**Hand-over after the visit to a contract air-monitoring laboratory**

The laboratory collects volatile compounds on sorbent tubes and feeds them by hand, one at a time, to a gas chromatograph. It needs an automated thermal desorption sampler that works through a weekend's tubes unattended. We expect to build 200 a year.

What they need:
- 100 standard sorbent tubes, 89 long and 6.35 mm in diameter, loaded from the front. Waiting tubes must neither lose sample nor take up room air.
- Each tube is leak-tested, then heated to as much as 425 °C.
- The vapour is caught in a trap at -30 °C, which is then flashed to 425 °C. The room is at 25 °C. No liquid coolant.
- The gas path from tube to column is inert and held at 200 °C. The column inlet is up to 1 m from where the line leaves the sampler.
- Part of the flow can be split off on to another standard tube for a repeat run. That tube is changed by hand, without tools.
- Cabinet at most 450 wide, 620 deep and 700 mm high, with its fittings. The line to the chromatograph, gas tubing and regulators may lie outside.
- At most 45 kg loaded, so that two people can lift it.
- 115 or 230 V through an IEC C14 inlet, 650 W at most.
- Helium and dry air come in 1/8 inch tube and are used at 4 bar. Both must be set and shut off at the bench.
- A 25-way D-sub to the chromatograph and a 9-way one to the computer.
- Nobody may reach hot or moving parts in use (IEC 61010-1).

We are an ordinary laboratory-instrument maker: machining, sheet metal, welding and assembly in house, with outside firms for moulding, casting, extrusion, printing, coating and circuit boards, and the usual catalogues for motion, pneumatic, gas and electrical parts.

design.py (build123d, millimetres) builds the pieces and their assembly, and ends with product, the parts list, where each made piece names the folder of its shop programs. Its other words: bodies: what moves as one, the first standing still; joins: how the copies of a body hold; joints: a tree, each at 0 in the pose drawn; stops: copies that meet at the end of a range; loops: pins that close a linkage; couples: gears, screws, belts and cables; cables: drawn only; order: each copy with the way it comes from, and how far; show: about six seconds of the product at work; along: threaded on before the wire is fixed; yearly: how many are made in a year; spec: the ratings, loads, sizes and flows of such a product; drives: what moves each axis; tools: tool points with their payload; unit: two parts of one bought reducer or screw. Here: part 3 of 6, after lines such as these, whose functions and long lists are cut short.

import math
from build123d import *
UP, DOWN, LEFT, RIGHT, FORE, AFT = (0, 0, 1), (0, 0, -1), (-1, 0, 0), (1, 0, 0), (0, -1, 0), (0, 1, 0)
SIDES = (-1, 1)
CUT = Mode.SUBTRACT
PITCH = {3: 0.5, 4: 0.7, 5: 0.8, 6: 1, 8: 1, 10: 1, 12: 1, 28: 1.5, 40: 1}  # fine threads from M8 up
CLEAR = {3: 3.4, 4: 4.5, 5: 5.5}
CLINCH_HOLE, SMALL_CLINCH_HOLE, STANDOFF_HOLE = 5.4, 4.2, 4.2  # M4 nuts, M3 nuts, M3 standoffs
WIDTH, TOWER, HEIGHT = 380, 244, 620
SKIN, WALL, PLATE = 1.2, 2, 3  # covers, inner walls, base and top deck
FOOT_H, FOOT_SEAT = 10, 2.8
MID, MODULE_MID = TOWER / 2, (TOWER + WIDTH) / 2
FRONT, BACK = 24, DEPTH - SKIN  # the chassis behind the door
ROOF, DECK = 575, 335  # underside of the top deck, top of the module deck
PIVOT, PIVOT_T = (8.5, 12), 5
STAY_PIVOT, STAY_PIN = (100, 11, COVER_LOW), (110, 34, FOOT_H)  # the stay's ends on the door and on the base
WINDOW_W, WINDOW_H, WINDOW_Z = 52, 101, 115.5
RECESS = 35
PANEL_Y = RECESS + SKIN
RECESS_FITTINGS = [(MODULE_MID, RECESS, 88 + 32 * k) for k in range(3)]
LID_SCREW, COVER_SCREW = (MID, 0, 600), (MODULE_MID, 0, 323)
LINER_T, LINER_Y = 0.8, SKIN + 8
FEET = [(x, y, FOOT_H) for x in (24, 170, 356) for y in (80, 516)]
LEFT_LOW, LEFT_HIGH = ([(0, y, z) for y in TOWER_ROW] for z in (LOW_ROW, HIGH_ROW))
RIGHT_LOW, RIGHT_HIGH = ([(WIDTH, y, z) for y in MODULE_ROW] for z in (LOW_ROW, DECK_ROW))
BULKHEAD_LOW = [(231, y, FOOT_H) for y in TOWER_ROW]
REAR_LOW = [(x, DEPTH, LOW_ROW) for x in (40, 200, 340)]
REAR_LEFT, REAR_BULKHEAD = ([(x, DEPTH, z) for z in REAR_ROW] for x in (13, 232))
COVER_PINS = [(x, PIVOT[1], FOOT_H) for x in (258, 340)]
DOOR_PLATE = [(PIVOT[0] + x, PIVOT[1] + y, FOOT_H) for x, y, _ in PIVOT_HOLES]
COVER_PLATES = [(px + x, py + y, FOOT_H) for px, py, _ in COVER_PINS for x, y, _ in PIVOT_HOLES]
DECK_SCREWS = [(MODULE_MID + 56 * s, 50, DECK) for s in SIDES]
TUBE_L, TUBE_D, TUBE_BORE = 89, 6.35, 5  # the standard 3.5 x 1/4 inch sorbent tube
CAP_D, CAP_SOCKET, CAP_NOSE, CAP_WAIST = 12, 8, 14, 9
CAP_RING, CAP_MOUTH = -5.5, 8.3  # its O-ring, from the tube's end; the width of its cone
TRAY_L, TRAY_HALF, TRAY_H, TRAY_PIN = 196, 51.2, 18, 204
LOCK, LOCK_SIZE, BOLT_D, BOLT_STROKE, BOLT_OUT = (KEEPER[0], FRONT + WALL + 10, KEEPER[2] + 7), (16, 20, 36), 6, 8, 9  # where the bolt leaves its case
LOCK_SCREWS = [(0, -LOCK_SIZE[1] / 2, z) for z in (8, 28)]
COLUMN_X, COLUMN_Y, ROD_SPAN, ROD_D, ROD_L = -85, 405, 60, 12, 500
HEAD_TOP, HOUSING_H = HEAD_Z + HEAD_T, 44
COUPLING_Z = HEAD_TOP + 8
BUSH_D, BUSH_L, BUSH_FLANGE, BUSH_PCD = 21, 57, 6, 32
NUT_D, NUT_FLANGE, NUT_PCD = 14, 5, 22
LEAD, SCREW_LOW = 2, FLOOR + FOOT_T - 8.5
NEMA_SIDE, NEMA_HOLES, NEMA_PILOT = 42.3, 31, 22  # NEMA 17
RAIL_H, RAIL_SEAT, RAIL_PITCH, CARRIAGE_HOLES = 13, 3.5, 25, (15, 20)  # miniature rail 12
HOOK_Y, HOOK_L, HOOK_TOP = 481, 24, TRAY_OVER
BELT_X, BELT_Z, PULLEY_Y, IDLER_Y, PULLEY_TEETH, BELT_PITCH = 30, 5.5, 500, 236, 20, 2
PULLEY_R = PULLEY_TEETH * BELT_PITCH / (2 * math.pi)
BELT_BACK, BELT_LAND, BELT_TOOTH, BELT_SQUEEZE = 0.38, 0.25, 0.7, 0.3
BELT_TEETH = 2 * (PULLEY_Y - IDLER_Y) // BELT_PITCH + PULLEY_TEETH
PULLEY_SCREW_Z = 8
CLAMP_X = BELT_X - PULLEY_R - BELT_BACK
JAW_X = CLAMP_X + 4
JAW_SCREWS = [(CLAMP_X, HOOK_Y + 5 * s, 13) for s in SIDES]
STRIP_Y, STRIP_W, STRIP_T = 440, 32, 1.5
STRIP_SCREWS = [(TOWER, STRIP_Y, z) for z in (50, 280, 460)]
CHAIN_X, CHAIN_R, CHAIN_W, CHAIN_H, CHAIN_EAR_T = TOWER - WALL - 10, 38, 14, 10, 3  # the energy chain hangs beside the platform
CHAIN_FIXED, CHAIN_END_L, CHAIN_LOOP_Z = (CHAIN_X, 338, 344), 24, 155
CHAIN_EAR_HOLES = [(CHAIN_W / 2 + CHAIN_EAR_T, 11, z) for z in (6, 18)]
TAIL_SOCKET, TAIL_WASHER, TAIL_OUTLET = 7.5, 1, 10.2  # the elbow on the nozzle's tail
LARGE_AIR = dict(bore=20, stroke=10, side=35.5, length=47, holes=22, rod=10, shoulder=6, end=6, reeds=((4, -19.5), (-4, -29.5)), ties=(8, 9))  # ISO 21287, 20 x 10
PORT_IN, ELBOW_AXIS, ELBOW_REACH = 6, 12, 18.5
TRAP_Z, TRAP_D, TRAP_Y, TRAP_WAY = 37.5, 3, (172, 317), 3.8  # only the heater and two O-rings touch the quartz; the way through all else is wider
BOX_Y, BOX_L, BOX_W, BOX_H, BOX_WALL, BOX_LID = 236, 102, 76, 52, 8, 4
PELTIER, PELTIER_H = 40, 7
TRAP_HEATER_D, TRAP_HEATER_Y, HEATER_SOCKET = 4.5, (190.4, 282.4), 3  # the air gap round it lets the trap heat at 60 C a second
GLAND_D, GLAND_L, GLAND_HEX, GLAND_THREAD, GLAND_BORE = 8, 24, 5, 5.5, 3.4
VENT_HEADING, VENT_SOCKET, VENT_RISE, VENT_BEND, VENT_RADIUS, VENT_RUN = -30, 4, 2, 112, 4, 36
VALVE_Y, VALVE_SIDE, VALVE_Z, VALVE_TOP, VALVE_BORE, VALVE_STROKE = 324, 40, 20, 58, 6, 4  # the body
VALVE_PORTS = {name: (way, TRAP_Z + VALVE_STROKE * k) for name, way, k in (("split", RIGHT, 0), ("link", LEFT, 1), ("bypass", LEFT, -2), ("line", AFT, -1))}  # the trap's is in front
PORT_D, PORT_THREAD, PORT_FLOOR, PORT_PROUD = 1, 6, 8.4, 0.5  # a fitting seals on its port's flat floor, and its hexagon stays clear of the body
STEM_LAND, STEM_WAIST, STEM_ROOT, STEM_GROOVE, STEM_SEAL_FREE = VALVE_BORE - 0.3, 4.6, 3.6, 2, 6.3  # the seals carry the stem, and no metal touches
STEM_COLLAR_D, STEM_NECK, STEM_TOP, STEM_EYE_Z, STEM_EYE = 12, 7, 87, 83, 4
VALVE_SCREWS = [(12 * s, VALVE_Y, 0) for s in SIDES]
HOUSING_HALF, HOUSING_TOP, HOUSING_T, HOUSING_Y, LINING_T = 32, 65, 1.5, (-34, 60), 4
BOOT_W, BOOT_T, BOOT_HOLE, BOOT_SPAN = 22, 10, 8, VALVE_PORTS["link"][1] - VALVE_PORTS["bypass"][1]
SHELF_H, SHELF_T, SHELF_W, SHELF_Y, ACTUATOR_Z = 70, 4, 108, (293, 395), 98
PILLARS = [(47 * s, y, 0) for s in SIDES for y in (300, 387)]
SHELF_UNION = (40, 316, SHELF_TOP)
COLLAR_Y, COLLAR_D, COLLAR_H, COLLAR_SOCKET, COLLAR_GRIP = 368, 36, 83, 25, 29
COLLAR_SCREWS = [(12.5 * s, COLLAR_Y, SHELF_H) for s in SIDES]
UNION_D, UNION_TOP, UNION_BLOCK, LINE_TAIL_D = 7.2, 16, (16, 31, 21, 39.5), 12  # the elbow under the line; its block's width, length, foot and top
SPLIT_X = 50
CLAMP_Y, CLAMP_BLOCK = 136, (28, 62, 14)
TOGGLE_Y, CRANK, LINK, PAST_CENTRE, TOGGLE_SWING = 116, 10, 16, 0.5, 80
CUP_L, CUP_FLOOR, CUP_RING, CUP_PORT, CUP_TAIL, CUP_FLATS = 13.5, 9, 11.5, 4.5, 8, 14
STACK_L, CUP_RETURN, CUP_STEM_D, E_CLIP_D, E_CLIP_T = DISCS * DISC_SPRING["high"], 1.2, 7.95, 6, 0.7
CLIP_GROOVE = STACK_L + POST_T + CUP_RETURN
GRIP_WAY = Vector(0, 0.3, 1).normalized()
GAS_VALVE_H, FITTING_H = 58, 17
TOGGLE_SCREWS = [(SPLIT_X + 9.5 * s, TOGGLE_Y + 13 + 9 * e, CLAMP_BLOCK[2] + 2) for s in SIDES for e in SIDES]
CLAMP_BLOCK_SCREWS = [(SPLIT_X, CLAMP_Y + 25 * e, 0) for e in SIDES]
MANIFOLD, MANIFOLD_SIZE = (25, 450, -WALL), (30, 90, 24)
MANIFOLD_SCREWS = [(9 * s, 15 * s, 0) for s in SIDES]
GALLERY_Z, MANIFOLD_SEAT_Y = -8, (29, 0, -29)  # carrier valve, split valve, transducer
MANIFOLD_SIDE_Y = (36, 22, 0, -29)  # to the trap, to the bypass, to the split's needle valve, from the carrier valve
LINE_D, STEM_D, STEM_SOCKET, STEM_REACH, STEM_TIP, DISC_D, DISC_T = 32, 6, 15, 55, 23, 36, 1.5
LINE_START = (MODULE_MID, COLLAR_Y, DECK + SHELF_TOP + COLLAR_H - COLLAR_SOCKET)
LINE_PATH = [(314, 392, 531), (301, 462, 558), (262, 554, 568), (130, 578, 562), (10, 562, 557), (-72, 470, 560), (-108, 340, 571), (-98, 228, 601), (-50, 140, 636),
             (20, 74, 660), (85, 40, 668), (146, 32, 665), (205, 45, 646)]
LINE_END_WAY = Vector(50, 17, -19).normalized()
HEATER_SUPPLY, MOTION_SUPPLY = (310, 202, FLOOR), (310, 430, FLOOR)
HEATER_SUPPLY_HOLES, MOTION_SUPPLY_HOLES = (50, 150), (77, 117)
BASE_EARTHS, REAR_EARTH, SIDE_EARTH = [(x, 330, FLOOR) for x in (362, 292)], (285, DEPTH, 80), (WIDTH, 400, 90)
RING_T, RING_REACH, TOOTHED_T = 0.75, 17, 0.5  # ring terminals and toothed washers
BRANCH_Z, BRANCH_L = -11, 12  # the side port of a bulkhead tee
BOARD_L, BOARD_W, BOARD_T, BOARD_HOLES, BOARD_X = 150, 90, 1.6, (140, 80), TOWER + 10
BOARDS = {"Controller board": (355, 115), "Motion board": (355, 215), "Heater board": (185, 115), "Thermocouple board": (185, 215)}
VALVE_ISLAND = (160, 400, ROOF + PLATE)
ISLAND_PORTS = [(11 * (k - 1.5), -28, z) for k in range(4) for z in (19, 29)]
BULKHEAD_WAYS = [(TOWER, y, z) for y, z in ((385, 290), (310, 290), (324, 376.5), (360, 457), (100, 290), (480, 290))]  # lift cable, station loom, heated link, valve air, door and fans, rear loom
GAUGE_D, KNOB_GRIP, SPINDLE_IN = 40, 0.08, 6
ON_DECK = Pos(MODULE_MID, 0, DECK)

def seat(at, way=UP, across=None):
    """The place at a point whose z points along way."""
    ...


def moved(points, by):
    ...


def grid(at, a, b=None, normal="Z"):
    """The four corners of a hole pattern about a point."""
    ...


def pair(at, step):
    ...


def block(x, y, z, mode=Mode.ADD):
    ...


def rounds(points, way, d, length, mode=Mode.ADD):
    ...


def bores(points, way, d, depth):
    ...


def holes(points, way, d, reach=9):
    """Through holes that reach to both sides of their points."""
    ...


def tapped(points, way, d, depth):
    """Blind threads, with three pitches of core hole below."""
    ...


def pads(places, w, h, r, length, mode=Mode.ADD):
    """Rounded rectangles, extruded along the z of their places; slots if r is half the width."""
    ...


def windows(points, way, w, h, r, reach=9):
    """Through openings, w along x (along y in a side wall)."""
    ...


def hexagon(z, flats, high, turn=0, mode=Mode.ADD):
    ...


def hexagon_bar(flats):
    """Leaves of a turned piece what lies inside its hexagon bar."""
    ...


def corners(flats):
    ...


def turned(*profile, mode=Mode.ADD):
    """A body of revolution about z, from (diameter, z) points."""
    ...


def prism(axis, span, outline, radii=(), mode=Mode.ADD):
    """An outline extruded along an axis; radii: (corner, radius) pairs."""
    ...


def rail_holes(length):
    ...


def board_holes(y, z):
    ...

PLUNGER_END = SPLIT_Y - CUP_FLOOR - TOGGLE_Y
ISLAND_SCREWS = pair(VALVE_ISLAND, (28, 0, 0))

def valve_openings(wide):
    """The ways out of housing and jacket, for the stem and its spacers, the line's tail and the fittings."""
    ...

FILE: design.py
def make_valve_jacket():
    """Lines the housing and lies on the valve."""
    with BuildPart() as jacket:
        x, top, front, rear = HOUSING_HALF - HOUSING_T, HOUSING_TOP - HOUSING_T, HOUSING_Y[0], HOUSING_Y[1] - HOUSING_T
        block((-x, x), (front, rear), (2, top))
        fillet(jacket.edges().group_by(Axis.Z)[-1], 2)
        block((LINING_T - x, x - LINING_T), (front + LINING_T, rear - LINING_T), (0, VALVE_TOP), CUT)
        windows([(0, front, 0)], AFT, GLAND_D + 1, 2 * TRAP_Z + GLAND_D + 1, (GLAND_D + 1) / 2)
        valve_openings(1)
    return jacket.part


def make_fitting_boot():
    """Silicone sponge, pushed over the fittings that stand out of the housing."""
    with BuildPart() as boot:
        pads([Pos(-BOOT_SPAN / 2, 0, 0)], BOOT_SPAN + BOOT_W, BOOT_W, BOOT_W / 2, BOOT_T)
        bores([(0, 0, 0), (-BOOT_SPAN, 0, 0)], UP, BOOT_HOLE, BOOT_T)
    return boot.part


def make_actuator_shelf():
    with BuildPart() as shelf:
        pads([Pos(0, sum(SHELF_Y) / 2, SHELF_H)], SHELF_W, SHELF_Y[1] - SHELF_Y[0], 4, SHELF_T)
        through = lambda points, d: holes([(x, y, SHELF_H) for x, y, _ in points], UP, d)
        through([(0, VALVE_Y, 0)], STEM_NECK + 2)
        through(grid((0, VALVE_Y, 0), LARGE_AIR["holes"]), 4)
        through(PILLARS + VALVE_SCREWS + COLLAR_SCREWS, CLEAR[4])
        through([(0, COLLAR_Y, 0)], 14)
        through([SHELF_UNION], 10.2)
    return shelf.part


def cup(*tail):
    """Seals on the end of the 1/4 inch split tube, whose face butts its floor; a fitting takes the gas from its side."""
    turned(*tail, (corners(CUP_FLATS), 0), (corners(CUP_FLATS), CUP_FLOOR), (13, CUP_FLOOR), (13, CUP_L - 0.5), (12, CUP_L), (7.1, CUP_L), (6.5, CUP_L - 0.3), (6.5, CUP_FLOOR), (2, CUP_FLOOR), (2, 3), (0, 3))
    hexagon_bar(CUP_FLATS)
    bores([(0, 0, CUP_RING - 1)], UP, 8.8, 2)
    tapped([(0, CUP_FLATS / 2, CUP_PORT)], FORE, 5, 5.2)


def make_split_cup():
    """Its M8 x 1 tail goes into the clamp's plunger."""
    with BuildPart() as front:
        cup((0, -CUP_TAIL), (6.6, -CUP_TAIL), (8, 0.7 - CUP_TAIL), (8, -1.5), (6.7, -1.5), (6.7, 0))
    return front.part


def make_sprung_cup():
    """Its stem carries the disc springs and slides in the post, behind which a clip keeps it."""
    with BuildPart() as rear:
        groove, end = -CLIP_GROOVE - E_CLIP_T - 0.1, -CLIP_GROOVE - 2.3
        cup((0, end), (CUP_STEM_D - 0.6, end), (CUP_STEM_D, end + 0.3), (CUP_STEM_D, groove), (E_CLIP_D, groove), (E_CLIP_D, -CLIP_GROOVE), (CUP_STEM_D, -CLIP_GROOVE), (CUP_STEM_D, 0))
    return rear.part


def make_clamp_block():
    with BuildPart() as riser:
        w, long, high = CLAMP_BLOCK
        pads([Pos(SPLIT_X, CLAMP_Y, 0)], w, long, 1, high)
        holes(TOGGLE_SCREWS + CLAMP_BLOCK_SCREWS, UP, 4, 20)
    return riser.part


def make_gas_manifold():
    """Three separate rooms: the supply under the carrier valve, the split valve's outlet, and the tube's feed with the transducer."""
    with BuildPart() as manifold:
        w, long, high = MANIFOLD_SIZE
        pads([Pos(0, 0, -high)], w, long, 1, high)
        for mouth, way, deep in (((0, long / 2, GALLERY_Z), FORE, 27), ((0, -long / 2, GALLERY_Z), AFT, 15)):
            bores([mouth], way, 4.2, deep)
            bores([mouth], way, 5, 7)
        sides = [(-w / 2, y, GALLERY_Z) for y in MANIFOLD_SIDE_Y]
        tapped(sides, RIGHT, 5, 7)
        bores(sides, RIGHT, 2.5, w / 2 - 0.5)
        seats = [(0, y, -high) for y in MANIFOLD_SEAT_Y]
        bores(seats, UP, 8, 9)
        bores(seats, UP, 7, high - 5)
        tapped(MANIFOLD_SCREWS, DOWN, 4, 8)
    return manifold.part


def make_line_collar():
    """Its socket squeezes the line's foam sleeve."""
    with BuildPart() as collar:
        turned((14, 0), (COLLAR_D, 0), (COLLAR_D, COLLAR_H - 0.5), (COLLAR_D - 1, COLLAR_H), (LINE_D, COLLAR_H), (COLLAR_GRIP, COLLAR_H - 3), (COLLAR_GRIP, COLLAR_H - COLLAR_SOCKET),
               (14, COLLAR_H - COLLAR_SOCKET))
        tapped(moved(COLLAR_SCREWS, (0, -COLLAR_Y, -SHELF_H)), UP, 4, 11)
    return collar.part


def make_line_stem():
    with BuildPart() as stem:
        tip = STEM_REACH + STEM_TIP
        turned((2, -STEM_SOCKET), (STEM_D - 1, -STEM_SOCKET), (STEM_D, 0.5 - STEM_SOCKET), (STEM_D, STEM_REACH), (4, STEM_REACH), (4, STEM_REACH + 5), (3, STEM_REACH + 5.5), (3, tip), (2, tip))
    return stem.part


def make_line_disc():
    with BuildPart() as disc:
        turned((4.2, 0), (DISC_D, 0), (DISC_D, DISC_T), (4.2, DISC_T))
    return disc.part


def make_board():
    """The blank that all four boards share."""
    with BuildPart() as board:
        pads([Pos()], BOARD_L, BOARD_W, 0, BOARD_T)
        holes(grid((0, 0, 0), *BOARD_HOLES), UP, 3.2)
    return board.part


make_controller_board = make_motion_board = make_heater_board = make_thermocouple_board = make_board


# ======================================================================== standard parts

SCREW_HEADS = {"ISO7380": {3: (5.7, 1.65), 4: (7.6, 2.2), 5: (9.5, 2.75)}, "ISO4762": {3: (5.5, 3), 4: (7, 4), 5: (8.5, 5)}, "TAPPING": {2.9: (5.5, 2.4), 4.2: (8, 3.5)}}
NUTS = {"ISO4032": {3: (5.5, 2.4), 4: (7, 3.2)}, "ISO4035": {4: (7, 2), 5: (8, 2.5), 8: (13, 4), 10: (16, 5), 12: (18, 6)}, "ISO10511": {4: (7, 3.2), 8: (13, 6.8)}}
NYLON_RINGS = {4: 1.8, 8: 2.4}
CLINCH_NUTS = {3: (SMALL_CLINCH_HOLE, 6.3, 1.5), 4: (CLINCH_HOLE, 7.9, 2)}


def make_standard(name):
    kind, size = name.split()
    d, length = ([float(n) for n in size.lstrip("M").split("x")] + [0])[:2]
    with BuildPart() as part:
        if kind in SCREW_HEADS:
            across, high = SCREW_HEADS[kind][d]
            turned((0, -length), (0.8 * d, -length), (d, 0.1 * d - length), (d, 0), (across, 0), (across, high), (0, high))
            fillet(part.edges().group_by(Axis.Z)[-1], 0.3 if kind == "ISO4762" else 0.8 * high)
            with BuildSketch(Plane.XY.offset(high)):
                RegularPolygon(0.3 * d, 6, major_radius=False)
            extrude(amount=-0.6 * high, mode=CUT)
        elif kind == "ISO4026":
            turned((0, -length), (0.7 * d, -length), (d, 0.15 * d - length), (d, 0), (d / 2, 0), (d / 2, -d / 2), (0, -d / 2))
        elif kind in NUTS:
            flats, high = NUTS[kind][d]
            hexagon(0, flats, high)
            if kind == "ISO10511":
                turned((0, high), (0.94 * flats, high), (0.8 * flats, high + NYLON_RINGS[d]), (0, high + NYLON_RINGS[d]))
            holes([(0, 0, 0)], UP, d, 2 * high)
        elif kind == "CLINCH":
            shank, across, high = CLINCH_NUTS[d]
            turned((d, -0.9), (shank, -0.9), (shank, 0), (across, 0), (across, high), (d, high))
        elif kind == "ISO7089":
            turned((4.3, 0), (9, 0), (9, 0.8), (4.3, 0.8))
        elif kind == "DIN6799":
            turned((d, 0), (2 * d, 0), (2 * d, E_CLIP_T), (d, E_CLIP_T))
            block((0, d), (-0.44 * d, 0.44 * d), (0, E_CLIP_T), CUT)
        elif kind == "STANDOFF":
            turned((d, 0), (STANDOFF_HOLE, 0), (STANDOFF_HOLE, length), (d, length))
        elif kind == "ISO2338":
            turned((0, 0), (d - 0.4, 0), (d, 0.6), (d, length - 0.6), (d - 0.4, length), (0, length))
        elif kind == "ORING":
            Torus((d + length) / 2, length / 2)
    return part.part


def make_sleeve(bore, outside, length):
    """Spacers, washers, rods, tubes and bearing rings."""
    with BuildPart() as sleeve:
        turned((bore, 0), (outside, 0), (outside, length), (bore, length))
    return sleeve.part


def make_flanged_bush(bore, outside, length, flange, thick):
    """The flange stands on z = 0 and the body goes down into its hole."""
    with BuildPart() as bush:
        turned((bore, thick - length), (outside, thick - length), (outside, 0), (flange, 0), (flange, thick), (bore, thick))
    return bush.part


def make_disc_spring(bore, outside, t, high):
    """As fitted; its outer edge stands on z = 0."""
    with BuildPart() as disc:
        turned((outside, 0), (outside, t), (bore, high), (bore, high - t))
    return disc.part


def make_hex_nut(d, flats, high):
    with BuildPart() as nut:
        hexagon(0, flats, high)
        holes([(0, 0, 0)], UP, d, high)
    return nut.part


def make_pillar(length):
    with BuildPart() as pillar:
        hexagon(0, 7, length)
        rounds([(0, 0, 0)], DOWN, 4, 6)
        bores([(0, 0, length)], DOWN, 4, 10)
    return pillar.part


def make_thumb_screw():
    with BuildPart() as screw:
        turned((0, -8), (3.2, -8), (4, -7.6), (4, 0), (10, 0), (10, 5), (8.5, 6), (0, 6))
        block((-0.6, 0.6), (-5, 5), (4.5, 6), CUT)
    return screw.part


def make_foot():
    with BuildPart() as foot:
        turned((4.3, 0), (20, 0), (17, -FOOT_H), (9, -FOOT_H), (9, -FOOT_SEAT), (4.3, -FOOT_SEAT))
        fillet(foot.edges().group_by(Axis.Z)[0].sort_by(SortBy.RADIUS)[-1], 1)
    return foot.part


def make_stem_seal():
    """At its free size: a ring under a cap that is wider than the ports."""
    with BuildPart() as seal:
        side = [(STEM_ROOT, 0.45), (4.6, 0.7), (5.4, 0.7), (5.4, 0.9), (STEM_SEAL_FREE, 0.9)]
        turned(*side, *[(d, -z) for d, z in side[::-1]])
    return seal.part


def make_grommet(hole, bore, sheet):
    with BuildPart() as grommet:
        rim, lip = hole + 2.5, 1.6
        turned((bore, lip), (rim - 1.5, lip), (rim, lip / 2), (rim, 0), (hole, 0), (hole, -sheet), (rim - 0.5, -sheet), (rim - 0.5, -sheet - lip / 2), (rim - 2, -sheet - lip), (bore, -sheet - lip))
    return grommet.part


def make_stud_can(across, high, stud, long):
    """A round unit on a threaded stud: magnet, thermal cut-out, pressure transducer."""
    with BuildPart() as can:
        turned((0, -long), (stud, -long), (stud, 0), (across, 0), (across, high - 0.5), (across - 1, high), (0, high))
    return can.part


# ======================================================================== bought drives and guides


def make_stepper(length):
    with BuildPart() as motor:
        block((-NEMA_SIDE / 2, NEMA_SIDE / 2), (-NEMA_SIDE / 2, NEMA_SIDE / 2), (-length, 0))
        chamfer(motor.edges().filter_by(Axis.Z), 4.5)
        rounds([(0, 0, 0)], UP, NEMA_PILOT, 2)
        bores([(0, 0, 2)], DOWN, 5.1, 9)
        bores(grid((0, 0, 0), NEMA_HOLES), DOWN, 3, 4.5)
        block((NEMA_SIDE / 2, NEMA_SIDE / 2 + 4), (-8, 8), (1 - length, 9 - length))  # keyed six-way socket
    return motor.part


def make_stepper_shaft():
    with BuildPart() as shaft:
        turned((0, -6.9), (5, -6.9), (5, 23.7), (4.4, 24), (0, 24))
        block((2, 3), (-3, 3), (9, 24), CUT)
    return shaft.part


def make_coupling():
    with BuildPart() as coupling:
        turned((6, 0), (19, 0), (19, 25), (5, 25), (5, 11.5), (6, 11.5))
        for z in (6, 18.4):
            block((-4, 10), (-10, 10), (z, z + 0.6), CUT)
        bores([(10, 6, 3), (10, 6, 22)], LEFT, 4.6, 6)  # clamp screws
    return coupling.part


def make_lead_screw():
    with BuildPart() as screw:
        seat_top, end = HEAD_TOP - 16, COUPLING_Z + 11
        turned((0, SCREW_LOW), (7, SCREW_LOW), (8, SCREW_LOW + 0.5), (8, SCREW_LOW + 8.5), (10, SCREW_LOW + 8.5), (10, seat_top), (8, seat_top), (8, COUPLING_Z - 0.6), (6, COUPLING_Z), (6, end), (0, end))
    return screw.part


def make_lead_nut():
    with BuildPart() as nut:
        turned((10.1, -NUT_FLANGE), (30, -NUT_FLANGE), (30, 0), (NUT_D, 0), (NUT_D, 20), (10.1, 20))
        holes(grid((0, 0, 0), NUT_PCD / math.sqrt(2)), UP, CLEAR[3])
    return nut.part


def make_ball_bush():
    with BuildPart() as bush:
        top, bolts = BUSH_L - BUSH_FLANGE, grid((0, 0, -BUSH_FLANGE), BUSH_PCD / math.sqrt(2))
        turned((ROD_D + 0.04, -BUSH_FLANGE), (42, -BUSH_FLANGE), (42, 0), (BUSH_D, 0), (BUSH_D, top - 0.4), (BUSH_D - 0.8, top), (ROD_D + 0.04, top))
        holes(bolts, UP, CLEAR[4])
        bores(bolts, UP, 7.5, 4.2)
    return bush.part


def rail_section(play):
    side = [(6 + play, -play), (6 + play, 3.6), (5 + play, 4.6), (5 + play, 5.4), (6 + play, 6.4), (6 + play, 8 + play)]
    return side + [(-y, z) for y, z in side[::-1]]


def make_rail(length):
    with BuildPart() as rail:
        prism("X", (-length / 2, length / 2), rail_section(0))
        seats = [(x, 0, RAIL_SEAT) for x in rail_holes(length)]
        holes(seats, UP, 3.5)
        bores(seats, UP, 6, 5)
    return rail.part

def make_carriage():
    with BuildPart() as carriage:
        block((-10.85, 10.85), (-13.5, 13.5), (3, RAIL_H))
        block((-17.35, 17.35), (-13, 13), (3, RAIL_H - 0.5))
        prism("X", (-18, 18), rail_section(0.05), mode=CUT)
        bores(grid((0, 0, RAIL_H), *CARRIAGE_HOLES), DOWN, 3, 3.5)
    return carriage.part


def toothed_wheel(flange):
    """20 teeth between two flanges, about the belt's middle plane."""
    crest = PULLEY_R - BELT_LAND
    turned((0, -4.5), (flange, -4.5), (flange, -3.5), (2 * crest, -3.5), (2 * crest, 3.5), (flange, 3.5), (flange, 4.5), (0, 4.5))
    with BuildSketch() as grooves:
        with PolarLocations(crest, PULLEY_TEETH, start_angle=180 / PULLEY_TEETH):
            Polygon((0.3, 0.8), (-0.75, 0.4), (-0.75, -0.4), (0.3, -0.8), align=None)
    extrude(grooves.sketch, amount=3.5, both=True, mode=CUT)


def make_pulley():
    with BuildPart() as pulley:
        toothed_wheel(16)
        rounds([(0, 0, 4.5)], UP, 16, 7)
        holes([(0, 0, 0)], UP, 5, 12)
        bores([(0, 0, PULLEY_SCREW_Z)], RIGHT, 3, 8)
    return pulley.part


def make_idler_wheel():
    with BuildPart() as wheel:
        toothed_wheel(18)
        holes([(0, 0, 0)], UP, 9.06)
    return wheel.part


def make_idler_hub():
    with BuildPart() as hub:
        turned((5.1, 0), (11, 0), (11, 0.9), (9, 0.9), (9, 10.1), (11, 10.1), (11, 11), (5.1, 11))
    return hub.part


def make_belt():
    """From the idler's axis along y to the pulley's."""
    run, bow = PULLEY_Y - IDLER_Y, math.pi * PULLEY_R

    def point(s, out):
        far, s = divmod(s, run + bow)
        r, turn = PULLEY_R + out, max(s - run, 0) / PULLEY_R
        x, y = r * math.cos(turn), min(s, run) + r * math.sin(turn)
        return (-x, run - y) if far else (x, y)

    tooth = [(-0.6, -BELT_LAND), (-0.3, -BELT_LAND - BELT_TOOTH), (0.3, -BELT_LAND - BELT_TOOTH), (0.6, -BELT_LAND)]
    with BuildPart() as belt:
        with BuildSketch():
            with Locations((0, run / 2)):
                SlotCenterToCenter(run, 2 * (PULLEY_R + BELT_BACK), rotation=90)
            Polygon(*[point((k + 0.5) * BELT_PITCH + u, out) for k in range(BELT_TEETH) for u, out in tooth], align=None, mode=CUT)
        extrude(amount=3, both=True)
    return belt.part


def make_belt_jaw():
    with BuildPart() as jaw:
        face = CLAMP_X + BELT_BACK + BELT_LAND + BELT_TOOTH - BELT_SQUEEZE
        prism("Y", (HOOK_Y - 10, HOOK_Y + 10), [(face, 2), (JAW_X, 2), (JAW_X, 17), (CLAMP_X, 17), (CLAMP_X, 9.5), (face, 9.5)])
        holes(JAW_SCREWS, RIGHT, CLEAR[3])
    return jaw.part


def make_cylinder(size, through):
    """The front face is z = 0 and the rod comes out along +z; the ports face -y and the switch grooves +y."""
    half, length, cap = size["side"] / 2, size["length"], 2 * PORT_IN
    with BuildPart() as body:
        for z, side, high in ((-length, 2 * half, cap), (cap - length, 2 * half - 0.6, length - 2 * cap), (-cap, 2 * half, cap)):
            pads([Pos(0, 0, z)], side, side, 3.5, high)
        for x in SIDES:
            block((x * (half - 1.5), x * half), (-2.6, 2.6), (cap - length, -cap), CUT)
        if "ties" in size:  # the tie screws' round heads stand in reliefs at the caps' corners
            head, high = size["ties"]
            for z in (-length, -high):
                pads([Pos(p) for p in grid((0, 0, z), size["side"])], size["side"] - size["holes"] + head + 1, size["side"] - size["holes"] + head + 1, 1, high, CUT)
                rounds(grid((0, 0, z), size["holes"]), UP, head, high)
        for x in {x for x, _ in size["reeds"]}:
            block((x - 2.55, x + 2.55), (half - 4.55, half), (-length, 0), CUT)
            block((x - 3.25, x + 3.25), (half - 4.55, half - 2.3), (-length, 0), CUT)
        bores([(0, 0, -cap)], DOWN, size["bore"], length - 2 * cap)
        bores([(0, 0, 0)], DOWN, size["rod"] + 0.1, cap)
        bores([(0, 0, -length)], UP, 6, 2)
        bores(grid((0, 0, 0), size["holes"]), DOWN, through, length)
        bores(grid((0, 0, 0), size["holes"]), DOWN, 4, 8)
        bores(cylinder_ports(size), AFT, 5, 4.5)
    return body.part


def make_piston_rod(size):
    with BuildPart() as rod:
        cap, tip, piston = 2 * PORT_IN, size["shoulder"], size["bore"] - 0.1
        rear, front = cap - size["length"], -cap - size["stroke"]
        turned((0, rear), (piston, rear), (piston, front), (size["rod"], front), (size["rod"], tip), (size["end"], tip), (size["end"], tip - 10), (0, tip - 10))
        for x in SIDES:
            block((x * (size["rod"] - 1) / 2, x * size["rod"]), (-5, 5), (1, tip), CUT)
    return rod.part


def cylinder_ports(size):
    return [(0, -size["side"] / 2, z) for z in (-PORT_IN, PORT_IN - size["length"])]


def make_reed_switch():
    with BuildPart() as switch:
        block((-2.5, 2.5), (-4.5, 0), (-10, 10))
        block((-3.2, 3.2), (-4.5, -2.3), (-10, 10))
        holes([(0, 0, 6)], AFT, 3)
    return switch.part


def make_push_in_elbow():
    with BuildPart() as elbow:
        rounds([(0, 0, 0)], DOWN, 5, 4)
        hexagon(0, 8, 4)
        rounds([(0, 0, 4)], UP, 10, ELBOW_AXIS + 1.2)
        rounds([(0, 0, ELBOW_AXIS)], RIGHT, 9.6, ELBOW_REACH - 2)
        rounds([(0, 0, ELBOW_AXIS)], RIGHT, 8, ELBOW_REACH)
        bores([(ELBOW_REACH, 0, ELBOW_AXIS)], LEFT, 4.1, 12)
    return elbow.part


def make_valve_island():
    with BuildPart() as island:
        block((-33, 33), (-20, 20), (0, 4))
        block((-23, 23), (-30, 30), (0, 14))
        for k in range(4):
            x = 11 * (k - 1.5)
            block((x - 5, x + 5), (-28, 38), (14, 34))
        rounds(ISLAND_PORTS, FORE, 8, 5)
        holes(moved(ISLAND_SCREWS, -Vector(VALVE_ISLAND)), UP, CLEAR[4])
    return island.part


def make_fan(side, deep, pitch, hole):
    with BuildPart() as fan:
        pads([Pos()], side, side, 3, deep)
        bores([(0, 0, 0)], UP, side - 3, deep)
        rounds([(0, 0, 0)], UP, 0.45 * side, deep - 0.5)
        with PolarLocations(0, 2):
            Box(side - 2, 3, 2, align=(Align.CENTER, Align.CENTER, Align.MIN))
        for k in range(7):
            with Locations(Rot(0, 0, 360 / 7 * k) * Pos(0.33 * side, 0, deep / 2 + 1) * Rot(45, 0, 0)):
                Box(0.24 * side, min(0.85 * deep, 0.36 * side), 0.8)
        holes(grid((0, 0, 0), pitch), UP, hole, deep)
    return fan.part


# ======================================================================== bought electrics


def make_supply(w, long, pattern, thread):
    """An enclosed supply, 30 high, with its terminals under a cover at +y."""
    with BuildPart() as supply:
        block((-w / 2, w / 2), (-long / 2, long / 2 - 17), (0, 30))
        block((-w / 2, w / 2), (-long / 2, long / 2), (0, 1.5))
        block((-35, 35), (0, long / 2 - 1), (0, 25))
        windows([(10 * k, -8, 30) for k in range(-4, 5)], UP, 4, long - 50, 0, 2)
        bores(grid((0, 0, 0), *pattern), UP, thread, 4)
    return supply.part


def make_mains_inlet():
    with BuildPart() as inlet:
        prism("Z", (0, 3), [(-15.5, -26), (15.5, -26), (25, -3), (25, 3), (15.5, 26), (-15.5, 26), (-25, 3), (-25, -3)])
        pads([Pos(0, 0, -24)], 27, 47, 2.3, 24)
        prism("Z", (-13.5, 3), [(-12.3, -22), (12.3, -22), (12.3, -10), (7.3, -5), (-7.3, -5), (-12.3, -10)], mode=CUT)  # IEC 60320 C14
        for x, y in ((-7, -15.5), (7, -15.5), (0, -11.5)):
            block((x - 1, x + 1), (y - 2, y + 2), (-14, 1.5))
        block((-12, 12), (-3.5, 4), (0, 4))  # fuse drawer
        prism("Y", (8, 20), [(-9, 0), (9, 0), (9, 7), (0, 4.5), (-9, 4)])  # rocker
        holes(pair((0, 0, 0), (20, 0, 0)), UP, CLEAR[3])
    return inlet.part


def make_d_sub(span):
    with BuildPart() as socket:
        pads([Pos(0, 0, -5)], span + 6, 12.5, 1, 5)
        pads([Pos(0, 0, -9)], span - 7, 10, 2, 15)
        pads([Pos(0, 0, 1)], span - 9, 8, 1.5, 5, CUT)
        holes(pair((0, 0, 0), (span / 2, 0, 0)), UP, 3)
    return socket.part


def make_ring_terminal():
    with BuildPart() as terminal:
        turned((4.3, 0), (8, 0), (8, RING_T), (4.3, RING_T))
        block((3, 8), (-1.4, 1.4), (0, RING_T))
        rounds([(7, 0, 1.65)], RIGHT, 4.3, RING_REACH - 7)
    return terminal.part


def make_trap_heater():
    """A thin sleeve, heated from 7 behind its collar to its very end in the gland; its mouth leads the trap in."""
    with BuildPart() as heater:
        long, bore = TRAP_HEATER_Y[1] - TRAP_HEATER_Y[0], TRAP_D + 0.1
        turned((bore, 0.5), (bore + 1, 0), (TRAP_HEATER_D, 0), (TRAP_HEATER_D, long), (bore, long))
    return heater.part


def make_door_switch():
    with BuildPart() as switch:
        block((-8, 8), (-10, 10), (-26, 0))
        turned((0, 0), (10, 0), (10, 10), (5, 10), (5, FRONT + WALL - LINER_Y - LINER_T), (0, FRONT + WALL - LINER_Y - LINER_T))
    return switch.part


def make_door_lock():
    with BuildPart() as lock:
        w, deep, high = LOCK_SIZE
        pads([Pos()], w, deep, 1.5, high)
        bores([(0, 0, 0)], UP, BOLT_D + 0.1, high)
        bores([(0, 0, 4)], UP, 9, 10 + BOLT_STROKE)
        bores(LOCK_SCREWS, AFT, 3, 5)
    return lock.part


def make_door_bolt():
    """The keeper pushes it back by its bevel; the knob releases it by hand."""
    with BuildPart() as bolt:
        knob = LOCK_SIZE[2] + 5
        turned((0, -BOLT_OUT), (BOLT_D, -BOLT_OUT), (BOLT_D, 4), (8.9, 4), (8.9, 14), (BOLT_D, 14), (BOLT_D, knob), (12, knob), (12, knob + 2), (0, knob + 2))
        prism("X", (-BOLT_D, BOLT_D), [(2, -BOLT_OUT), (-4, -BOLT_OUT), (-4, 6 - BOLT_OUT)], mode=CUT)
    return bolt.part


def make_eye():
    with BuildPart() as sensor:
        block((-5, 5), (-10, 10), (0, 8))
        bores(pair((0, 0, 8), (2, 0, 0)), DOWN, 3, 1)
        holes(pair((0, 0, 0), (0, 7, 0)), UP, 3.2)
    return sensor.part


def make_fork_sensor():
    with BuildPart() as sensor:
        block((-4, 7), (-12.5, 12.5), (0, 7))
        for s in SIDES:
            block((0, 16), (2.5 * s, 6.5 * s), (0, 7))
        holes(pair((0, 0, 0), (0, 9.5, 0)), UP, 3.2)
    return sensor.part


def make_junction():
    with BuildPart() as junction:
        pads([Pos()], 20, 70, 2, 16)
        holes(pair((0, 0, 8), (0, 31, 0)), UP, CLEAR[3])
    return junction.part


def make_chain_end():
    """The chain leaves at z = 0; the cable is tied to the comb at the top."""
    with BuildPart() as end:
        block((-CHAIN_W / 2, CHAIN_W / 2), (-CHAIN_H / 2, CHAIN_H / 2), (0, CHAIN_END_L))
        block((CHAIN_W / 2, CHAIN_W / 2 + CHAIN_EAR_T), (-CHAIN_H / 2, 15), (0, CHAIN_END_L))
        block((-5, 5), (-3.5, 3.5), (2, CHAIN_END_L), CUT)
        holes(CHAIN_EAR_HOLES, RIGHT, 3, CHAIN_EAR_T)
    return end.part


def make_peltier():
    with BuildPart() as module:
        for z, side, high in ((0, PELTIER, 0.8), (0, PELTIER - 1.5, PELTIER_H), (3.1, PELTIER, 0.8), (PELTIER_H - 0.8, PELTIER, 0.8)):
            pads([Pos(0, 0, z)], side, side, 0, high)
    return module.part


# ======================================================================== bought gas parts


def make_deck_plug():
    with BuildPart() as plug:
        pads([Pos(0, 0, -6)], 7, 10, 0.5, 6)
        pads([Pos()], 8, 12, 0.5, 20)
        block((-2, 2), (-7.5, 0), (8, 17))  # latch
        prism("X", (-2, 2), [(-5.4, -WALL), (-5, -5), (5, -5), (5.4, -WALL)])  # barbs
    return plug.part


def make_gas_valve(in_line):
    """One port is on its side; the other is on top if it is in line, else in its stud."""
    with BuildPart() as valve:
        turned((0, -8), (8, -8), (8, 0), (19, 0), (19, 18), (10, 18), (10, 52), (0, 52))
        hexagon(52, 11, GAS_VALVE_H - 52)
        bores([(0, 0, GAS_VALVE_H if in_line else VENT_SOCKET - 8)], DOWN, 1.6, VENT_SOCKET)
        rounds([(0, 0, 8)], FORE, 7, 17)
    return valve.part


def make_gas_tee():
    with BuildPart() as tee:
        rounds([(0, 0, -3)], UP, 5.5, 23)
        for z in (-3, 6, 15):
            hexagon(z, 8, 5)
        rounds([(0, 0, 8.5)], RIGHT, 5.5, 10)
        bores([(0, 0, -3)], UP, 1.6, 3)
    return tee.part


def make_tube_fitting(bore):
    with BuildPart() as fitting:
        turned((bore, -5), (5, -5), (5, 0), (6.3, 0), (6.3, FITTING_H), (bore, FITTING_H))
        for z, high in ((0, 4), (FITTING_H - 8, 8)):
            hexagon(z, 8, high)
        bores([(0, 0, 0)], UP, 1.7, FITTING_H)
    return fitting.part


def port_stud():
    """M5, with a nose that seals on the floor of a valve port."""
    turned((0, -PORT_FLOOR - PORT_PROUD), (4.1, -PORT_FLOOR - PORT_PROUD), (4.1, -PORT_THREAD), (5, -PORT_THREAD), (5, 0), (0, 0))


def make_valve_fitting():
    with BuildPart() as fitting:
        port_stud()
        rounds([(0, 0, 0)], UP, 6.3, FITTING_H)
        for z, high in ((0, 4), (FITTING_H - 8, 8)):
            hexagon(z, 8, high)
        bores([(0, 0, 0)], UP, 1.7, FITTING_H)
        holes([(0, 0, 0)], UP, PORT_D, 10)
    return fitting.part


def make_line_union():
    with BuildPart() as union:
        reach = COLLAR_Y - VALVE_Y - VALVE_SIDE / 2 - PORT_PROUD
        port_stud()
        rounds([(0, 0, 0)], UP, UNION_D, reach + UNION_D / 2)
        rounds([(0, 0, reach)], RIGHT, UNION_D - 0.2, UNION_TOP - 8)
        with BuildSketch(Plane.YZ.offset(UNION_TOP - 8)) as nut:
            with Locations((0, reach)):
                RegularPolygon(4, 6, major_radius=False, rotation=30)
        extrude(nut.sketch, amount=8)
        bores([(0, 0, reach + PORT_D / 2)], DOWN, PORT_D, reach + 10)
        bores([(0, 0, reach)], RIGHT, PORT_D, UNION_TOP)
    return union.part


def make_nozzle_elbow():
    with BuildPart() as elbow:
        hexagon(0, 12, 13)
        rounds([(0, 0, TAIL_OUTLET)], RIGHT, 5.2, 16)
        bores([(0, 0, 0)], UP, 8, TAIL_SOCKET)
        bores([(0, 0, 0)], UP, 2.5, TAIL_OUTLET + 1.2)
        bores([(0, 0, TAIL_OUTLET)], RIGHT, 1.7, 16)
    return elbow.part


def make_bulkhead_union(outer, inner, branch=0):
    """For tubes of these sizes before the panel, behind it and at its side. Its shoulder is z = 0, behind the panel."""
    with BuildPart() as union:
        hexagon(-5, 14, 5)
        turned((0, -16), (9, -16), (9, 0), (10, 0), (10, 14), (0, 14))
        if branch:
            rounds([(0, 0, BRANCH_Z)], RIGHT, 7, BRANCH_L)
            bores([(0, 0, BRANCH_Z)], RIGHT, branch + 0.05, BRANCH_L)
        bores([(0, 0, 14)], DOWN, outer + 0.05, 8)
        bores([(0, 0, -16)], UP, inner + 0.05, 8)
        holes([(0, 0, 0)], UP, 0.7 * min(outer, inner), 16)
    return union.part


def make_needle_valve():
    with BuildPart() as valve:
        turned((0, -30), (16, -30), (16, 0), (10, 0), (10, 10), (4.56, 10), (4.56, 10 - SPINDLE_IN), (0, 10 - SPINDLE_IN))
    return valve.part


def make_needle_knob():
    with BuildPart() as knob:
        turned((0, 10 - SPINDLE_IN), (4.5, 10 - SPINDLE_IN), (4.5, 16), (9, 16), (9, 25), (7.5, 26), (0, 26))
    return knob.part


def make_toggle_base():
    """A push-pull clamp; y from its main pivot, z from its plunger's axis."""
    with BuildPart() as base:
        foot, guide = CLAMP_BLOCK[2] - TRAP_Z, PLUNGER_END + toggle_travel(TOGGLE_SWING)
        pads([Pos(0, 21, foot)], 28, 52, 2, 2)
        block((-4.5, 4.5), (-4, guide), (foot, -4 - PAST_CENTRE - 1.5))
        block((-4.5, 4.5), (CRANK - 3, CRANK + 3), (foot, -4 - PAST_CENTRE))  # the lever's stop, past centre
        block((-2, 2), (-3.8, 3.8), (foot, 0))
        rounds([(-2, 0, 0)], RIGHT, 7.6, 4)
        rounds([(0, guide, 0)], FORE, 16, 13)
        holes([(0, guide, 0)], AFT, 11.1, 14)
        holes([(0, 0, 0)], RIGHT, 3.1)
        holes(moved(TOGGLE_SCREWS, (-SPLIT_X, -TOGGLE_Y, -TRAP_Z)), UP, CLEAR[4], 3)
    return base.part


def make_toggle_lever():
    with BuildPart() as lever:
        knee = (CRANK, -PAST_CENTRE)
        with BuildSketch(Plane.YZ.offset(2.1), Plane.YZ.offset(-4.1)):
            for end in (knee, (5, 11)):
                SlotCenterPoint(Vector(end) / 2, end, 8)
        extrude(amount=2)
        rounds([(-4.1, 0, 0), (-4.1, *knee)], RIGHT, 3, 8.2)
        rounds([(-4.1, 5, 11)], RIGHT, 8, 8.2)
        rounds([(0, 5, 11)], GRIP_WAY, 6, 18)
    return lever.part


def make_toggle_grip():
    with BuildPart() as grip:
        with BuildSketch(Plane.XZ):
            with BuildLine():
                Spline((5.5, 0), (8, 9), (7.3, 18), (0, 25), tangents=((0.4, 1), (-1, 0)), tangent_scalars=(1, 1))
                Polyline((0, 25), (0, 13.5), (3, 13.5), (3, 0), (5.5, 0))
            make_face()
        revolve(axis=Axis.Z)
    return grip.part


def make_toggle_link():
    with BuildPart() as link:
        knee, wrist = Vector(CRANK, -PAST_CENTRE), Vector(CRANK + LINK, 0)
        with BuildSketch(Plane.YZ):
            SlotCenterPoint((knee + wrist) / 2, wrist, 7.6)
        extrude(amount=2, both=True)
        holes([(0, knee.X, knee.Y)], RIGHT, 3.1)
        rounds([(-5, wrist.X, 0)], RIGHT, 3, 10)
    return link.part


def make_toggle_plunger():
    with BuildPart() as plunger:
        wrist = CRANK + LINK
        rounds([(0, wrist - 4, 0)], AFT, 11, PLUNGER_END - wrist + 4)
        block((-2.1, 2.1), (0, wrist + 4.5), (-6, 6), CUT)
        holes([(0, wrist, 0)], RIGHT, 3.1)
        bores([(0, PLUNGER_END, 0)], FORE, 8, 9)
    return plunger.part


def toggle_travel(swing):
    """How far the plunger moves along y when the lever is swung from its stop."""
    knee = Vector(0, CRANK, -PAST_CENTRE).rotate(Axis.X, swing)
    return knee.Y + math.sqrt(LINK**2 + PAST_CENTRE**2 - knee.Z**2) - CRANK - LINK


def make_quartz_trap():
    with BuildPart() as trap:
        long, collar = TRAP_Y[1] - TRAP_Y[0], BOX_Y - BOX_L / 2 - 2 - TRAP_Y[0]
        turned((2, 0), (TRAP_D, 0), (TRAP_D, collar - 1.5), (6, collar - 1.5), (6, collar), (TRAP_D, collar), (TRAP_D, long), (2, long))
    return trap.part


def line_path():
    rise = Line(LINE_START, Vector(LINE_START) + Vector(0, 0, COLLAR_SOCKET))
    loop = Spline(rise @ 1, *LINE_PATH[:-1], Vector(LINE_PATH[-1]) - LINE_END_WAY * STEM_SOCKET, tangents=(UP, LINE_END_WAY), tangent_scalars=(1, 1))
    Line(loop @ 1, LINE_PATH[-1])


def make_transfer_line():
    with BuildPart() as line:
        with BuildLine():
            line_path()
        with BuildSketch(Plane(LINE_START)):
            Circle(LINE_D / 2)
        sweep()
        fillet(line.edges().filter_by(GeomType.CIRCLE).sort_by_distance(Vector(LINE_PATH[-1]) + LINE_END_WAY * 30)[0], 6)
        bores([LINE_PATH[-1]], -LINE_END_WAY, STEM_D, STEM_SOCKET)
        rounds([LINE_START], DOWN, LINE_TAIL_D, LINE_START[2] - DECK - VALVE_PORTS["line"][1] - UNION_TOP)  # heated right down to the elbow's nut
    return line.part


def make_gauge():
    """Without its window."""
    with BuildPart() as gauge:
        turned((0, -38), (9, -38), (9, -24), (GAUGE_D, -24), (GAUGE_D, 0), (43, 0), (43, 3), (39, 8), (35, 8), (35, 2), (1.5, 2), (1.5, 5), (0, 5))
    return gauge.part


def make_gauge_dial():
    with BuildPart() as dial:
        with BuildSketch(Plane.XY.offset(2)):
            Circle(17.5)
            Circle(1, mode=CUT)
            with PolarLocations(14.5, 11, -45, 270, endpoint=True):
                Rectangle(3, 0.6, mode=CUT)
        extrude(amount=1)
    return dial.part


def make_gauge_pointer():
    with BuildPart() as pointer:
        prism("Z", (3.5, 4.3), [(-0.3, -14), (0.3, -14), (1.4, 8), (-1.4, 8)])
        rounds([(0, 0, 3.5)], UP, 4.5, 1.5)
        holes([(0, 0, 0)], UP, 1.5)
    return pointer.part


def make_panel_valve(body, deep, neck, reach, stem):
    """A regulator or a toggle valve; its shoulder is z = 0, behind the panel."""
    with BuildPart() as valve:
        turned((0, -deep), (body, -deep), (body, 0), (neck, 0), (neck, reach), (stem + 0.06, reach), (stem + 0.06, reach - SPINDLE_IN), (0, reach - SPINDLE_IN))
        rounds([(0, -body / 2 - 10, -deep + 9)], AFT, 10, body + 20)  # inlet and outlet
    return valve.part


def make_spindle(reach, stem):
    with BuildPart() as spindle:
        rounds([(0, 0, reach - SPINDLE_IN)], UP, stem, SPINDLE_IN + 10)
    return spindle.part


def make_knob(across, long, stem, flutes):
    with BuildPart() as knob:
        turned((stem - KNOB_GRIP, 0), (across, 0), (across - 1, long), (across / 2, long), (across / 2, long - 0.6), (0, long - 0.6), (0, 9), (stem - KNOB_GRIP, 9))
        fillet(knob.edges().group_by(Axis.Z)[-1].sort_by(SortBy.RADIUS)[-1], 2)
        with Locations((0, 0, long * 0.6)):
            with PolarLocations(across / 2 + 1, flutes, start_angle=15):
                Cylinder(2, long * 0.6, mode=CUT)
    return knob.part


def make_valve_lever():
    with BuildPart() as lever:
        turned((5 - KNOB_GRIP, 0), (13, 0), (13, 12), (10, 14), (0, 14), (0, 9), (5 - KNOB_GRIP, 9))
        prism("Z", (9.5, 13), [(-3, 0), (-3, -16), (-5, -36), (5, -36), (3, -16), (3, 0)], [((-5, -36), 2), ((5, -36), 2)])
    return lever.part


def make_capped_tube():
    """A customer's tube with its two caps, as it lies in a tray."""
    with BuildPart() as tube:
        end, waist = TUBE_L / 2, TRAY_HALF - SKIN / 2
        half = [(TUBE_D, end - CAP_SOCKET), (CAP_D, end - CAP_SOCKET), (CAP_D, waist - 1.5), (CAP_WAIST, waist - 1.5), (CAP_WAIST, waist + 1.5), (CAP_D, waist + 1.5),
                (CAP_D, end + CAP_NOSE), (CAP_MOUTH, end + CAP_NOSE), (0, end + CAP_NOSE - CAP_MOUTH / 2)]
        turned(*[(d, -z) for d, z in half[::-1]], *half)
    return tube.part


# ======================================================================== parts list: what each piece is, and where its copies sit

PIECES, AT, JOINS = {}, {}, []
HERE = [Pos()]
COVER, DARK_COVER = ("steel DC01", "#d9d9d4 paint"), ("steel DC01", "#3c4048 paint")
CHASSIS, GALVANISED = ("aluminium 5052-H32", "aluminium"), ("galvanised steel DX51D", "zinc steel")
ALLOY, BLACK_ALLOY, PROFILE = ("aluminium 6061-T6", "aluminium"), ("aluminium 6061-T6", "#1c1c1e paint"), ("aluminium 6063-T6", "aluminium")
STAINLESS, TURNED = ("stainless steel 304", "stainless steel"), ("stainless steel 303", "stainless steel")
BRASS, STEEL, CERAMIC = ("brass", "brass"), ("steel", "ground steel"), ("alumina ceramic", "white plastic")
INERT = ("stainless steel 316", "stainless steel")  # all that the sample touches has an inert coat
GLASS_CERAMIC, MICA = ("glass-ceramic", "white plastic"), ("mica laminate", "#b9b2a0 plastic")  # 1.5 and 0.3 W/m K
PHENOLIC = "phenolic laminate"
BLACK, WHITE, RUBBER = ("PA6", "black plastic"), ("acetal (POM)", "white plastic"), ("rubber", "black rubber")


def made(name, places, stuff, **more):
    PIECES[name], AT[name] = {"folder": name.lower().replace(" ", "_"), "material": stuff[0], "finish": stuff[1], **more}, places


def standard(name, size, places, **more):
    PIECES[name], AT[name] = {"bought": size, **({"finish": "stainless steel"} if size[:7] in SCREW_HEADS else {}), **more}, places


def unit(name, sold_as, places, stuff, grams, threads=(), **more):
    standard(name, sold_as, places, material=stuff[0], finish=stuff[1], grams=grams, **({"threads": threads} if threads else {}), **more)


def seats(points, way=UP, frame=Pos(), out=0, across=None):
    """Places at points of a frame, a distance out along way."""
    return [frame * seat(Vector(p) + Vector(way) * out, way, across) for p in points]


def level(points, z):
    return [(x, y, z) for x, y, _ in points]


def on(places, local):
    return [at * there for at in places for there in (local if isinstance(local, list) else [local])]


def thread(d, start, end, male=True, points=((0, 0, 0),), way=UP):
    return [{"male": male, "d": d, "pitch": PITCH[d], "from": list(Vector(p) + Vector(way) * start), "to": list(Vector(p) + Vector(way) * end)} for p in points]


def tap(d, depth, points=((0, 0, 0),), way=UP):
    return thread(d, 0, depth, False, points, way)


def copies(*names):
    """All copies of these pieces; a name with its number is one copy."""
    return [copy for name in names for copy in ([f"{name}-{k + 1}" for k in range(len(AT[name]))] if name in AT else [name])]


def join(kind, name, *hosts):
    """Joins the copies of a piece to their hosts, shared out evenly."""
    guests, hosts = copies(name), copies(*hosts)
    JOINS.extend([guest, hosts[k * len(hosts) // len(guests)], kind] for k, guest in enumerate(guests))


def clinch(name, host, places, d=4):
    standard(name, f"CLINCH M{d}", places)
    join("press", name, host)


def grommets(name, hole, bore, sheet, places, host):
    unit(name, f"rubber grommet {hole} x {bore} x {sheet}", places, RUBBER, hole / 10)
    join("snap", name, host)


# ---- Base and supplies
made("Base", HERE, CHASSIS)
clinch("Base nut", "Base", seats(FEET + DOOR_PLATE + [STAY_PIN], out=PLATE) + seats(LEFT_LOW, RIGHT, out=SKIN + PLATE) + seats(RIGHT_LOW, LEFT, out=SKIN + PLATE) + seats(REAR_LOW, FORE, out=SKIN + PLATE))
unit("Foot", "rubber foot 20 x 10 with moulded-in steel washer", seats(FEET), RUBBER, 3)
standard("Foot screw", "ISO7380 M4x10", seats(FEET, DOWN, out=FOOT_SEAT))
unit("Heater supply", "enclosed power supply 115/230 V to 24 V 350 W", [Pos(HEATER_SUPPLY)], CHASSIS, 760, tap(4, 4, grid((0, 0, 0), *HEATER_SUPPLY_HOLES)))
unit("Motion supply", "enclosed power supply 100-240 V to 24 V 150 W", [Pos(MOTION_SUPPLY) * Rot(0, 0, 180)], CHASSIS, 480, tap(3, 2, grid((0, 0, 0), *MOTION_SUPPLY_HOLES)))
standard("Heater supply screw", "ISO7380 M4x6", seats(grid(HEATER_SUPPLY, *HEATER_SUPPLY_HOLES), DOWN, out=PLATE))
standard("Motion supply screw", "ISO4762 M3x5", seats(grid(MOTION_SUPPLY, *MOTION_SUPPLY_HOLES), DOWN, out=PLATE))  # it may enter 2 at most

# ---- Earth: a nut and a toothed washer fix each stud on bare metal, and a lock nut holds one or two rings on it
EARTHS = seats(BASE_EARTHS[:1], across=LEFT) + seats(BASE_EARTHS[1:], across=RIGHT) + seats([REAR_EARTH], FORE, out=SKIN, across=UP) + seats([SIDE_EARTH], LEFT, out=SKIN, across=FORE)
EARTH_RINGS, EARTH_NUT = [(-20, 20)] * 3 + [(0,)], TOOTHED_T + NUTS["ISO4032"][4][1]
standard("Earth stud", "ISO7380 M4x16", seats(BASE_EARTHS, DOWN, out=PLATE))
standard("Panel earth stud", "ISO7380 M4x12", seats([REAR_EARTH], AFT) + seats([SIDE_EARTH], RIGHT))
unit("Earth washer", "toothed lock washer DIN 6797 A, for M4", EARTHS, ("steel", "zinc steel"), 0.1)
standard("Earth nut", "ISO4032 M4", on(EARTHS, Pos(0, 0, TOOTHED_T)))
unit("Earth ring", "insulated ring terminal for M4 and 1.5 mm2", [at * Pos(0, 0, EARTH_NUT + RING_T * k) * Rot(0, 0, turn) for at, turns in zip(EARTHS, EARTH_RINGS) for k, turn in enumerate(turns)],
     ("copper", "tin"), 0.6)
standard("Earth lock nut", "ISO10511 M4", [at * Pos(0, 0, EARTH_NUT + RING_T * len(turns)) for at, turns in zip(EARTHS, EARTH_RINGS)])

# ---- Bulkhead and boards
made("Bulkhead", HERE, (CHASSIS[0], COVER[1]))
clinch("Bulkhead nut", "Bulkhead", seats(BULKHEAD_LOW, out=PLATE + WALL) + seats(REAR_BULKHEAD, FORE, out=SKIN + WALL))
grommets("Bulkhead grommet", 20, 16, WALL, seats(BULKHEAD_WAYS, RIGHT), "Bulkhead")
made("Shelf strip", HERE, GALVANISED)
clinch("Strip nut", "Shelf strip", seats(STRIP_SCREWS, LEFT, out=WALL + STRIP_T), 3)
standard("Strip screw", "ISO7380 M3x6", seats(STRIP_SCREWS, RIGHT))
BOARD_POSTS = [p for at in BOARDS.values() for p in board_holes(*at)]
standard("Board standoff", "STANDOFF M3x12", seats(BOARD_POSTS, RIGHT))
join("press", "Board standoff", "Bulkhead")
for board, (y, z) in BOARDS.items():
    made(board, [seat((BOARD_X, y, z), RIGHT, AFT)], ("FR4", "green plastic"))
standard("Board screw", "ISO7380 M3x6", seats(BOARD_POSTS, RIGHT, out=BOARD_X + BOARD_T - TOWER + WALL))
standard("Floor screw", "ISO7380 M4x8", seats(BULKHEAD_LOW, DOWN))

# ---- Valve panel
made("Valve panel", HERE, DARK_COVER)
clinch("Valve panel nut", "Valve panel", seats(COVER_PLATES, out=PLATE + WALL) + seats(DECK_SCREWS, DOWN, out=2 * WALL) + seats([COVER_SCREW], AFT, out=PANEL_Y + WALL))
made("Recess box", [Pos(MODULE_MID, 0, WINDOW_Z)], COVER)
unit("Needle valve", "panel needle valve 1/16 inch, M10 x 1", seats(RECESS_FITTINGS[:2], FORE, out=-SKIN - WALL), TURNED, 48, thread(10, 0, 10))
unit("Needle knob", "panel needle valve 1/16 inch, M10 x 1", AT["Needle valve"], TURNED, 7)
unit("Vent union", "bulkhead reducing tee 1/8 x 1/16 x 1/16 inch, M10 x 1", seats(RECESS_FITTINGS[2:], FORE, out=-SKIN - WALL, across=RIGHT), TURNED, 23, thread(10, 0, 14))
unit("Panel nut", "panel ring nut M10 x 1", seats(RECESS_FITTINGS, FORE), ("steel", "blackened steel"), 6, tap(10, 4))
unit("Cover pillar", "hexagon standoff M4 x 35", seats([COVER_SCREW], FORE, out=-PANEL_Y), BRASS, 12, thread(4, 0, -6) + tap(4, 10, [(0, 0, RECESS)], DOWN))
made("Pivot plate", [Pos(p) for p in [(*PIVOT, FOOT_H)] + COVER_PINS], STAINLESS)
standard("Pivot pin", "ISO2338 4x12", on(AT["Pivot plate"], Pos(0, 0, -PIVOT_T)) + [Pos(*PIVOT, ROOF + PLATE - 12)])
join("press", "Pivot pin", "Pivot plate", "Top deck-1")
standard("Cover plate screw", "ISO7380 M4x12", seats(COVER_PLATES, DOWN, out=PIVOT_T))
standard("Door plate screw", "ISO7380 M4x10", seats(DOOR_PLATE, DOWN, out=PIVOT_T))

# ---- Cold box
BOX = ON_DECK * Pos(0, BOX_Y, 0)
made("Module deck", [ON_DECK], GALVANISED)
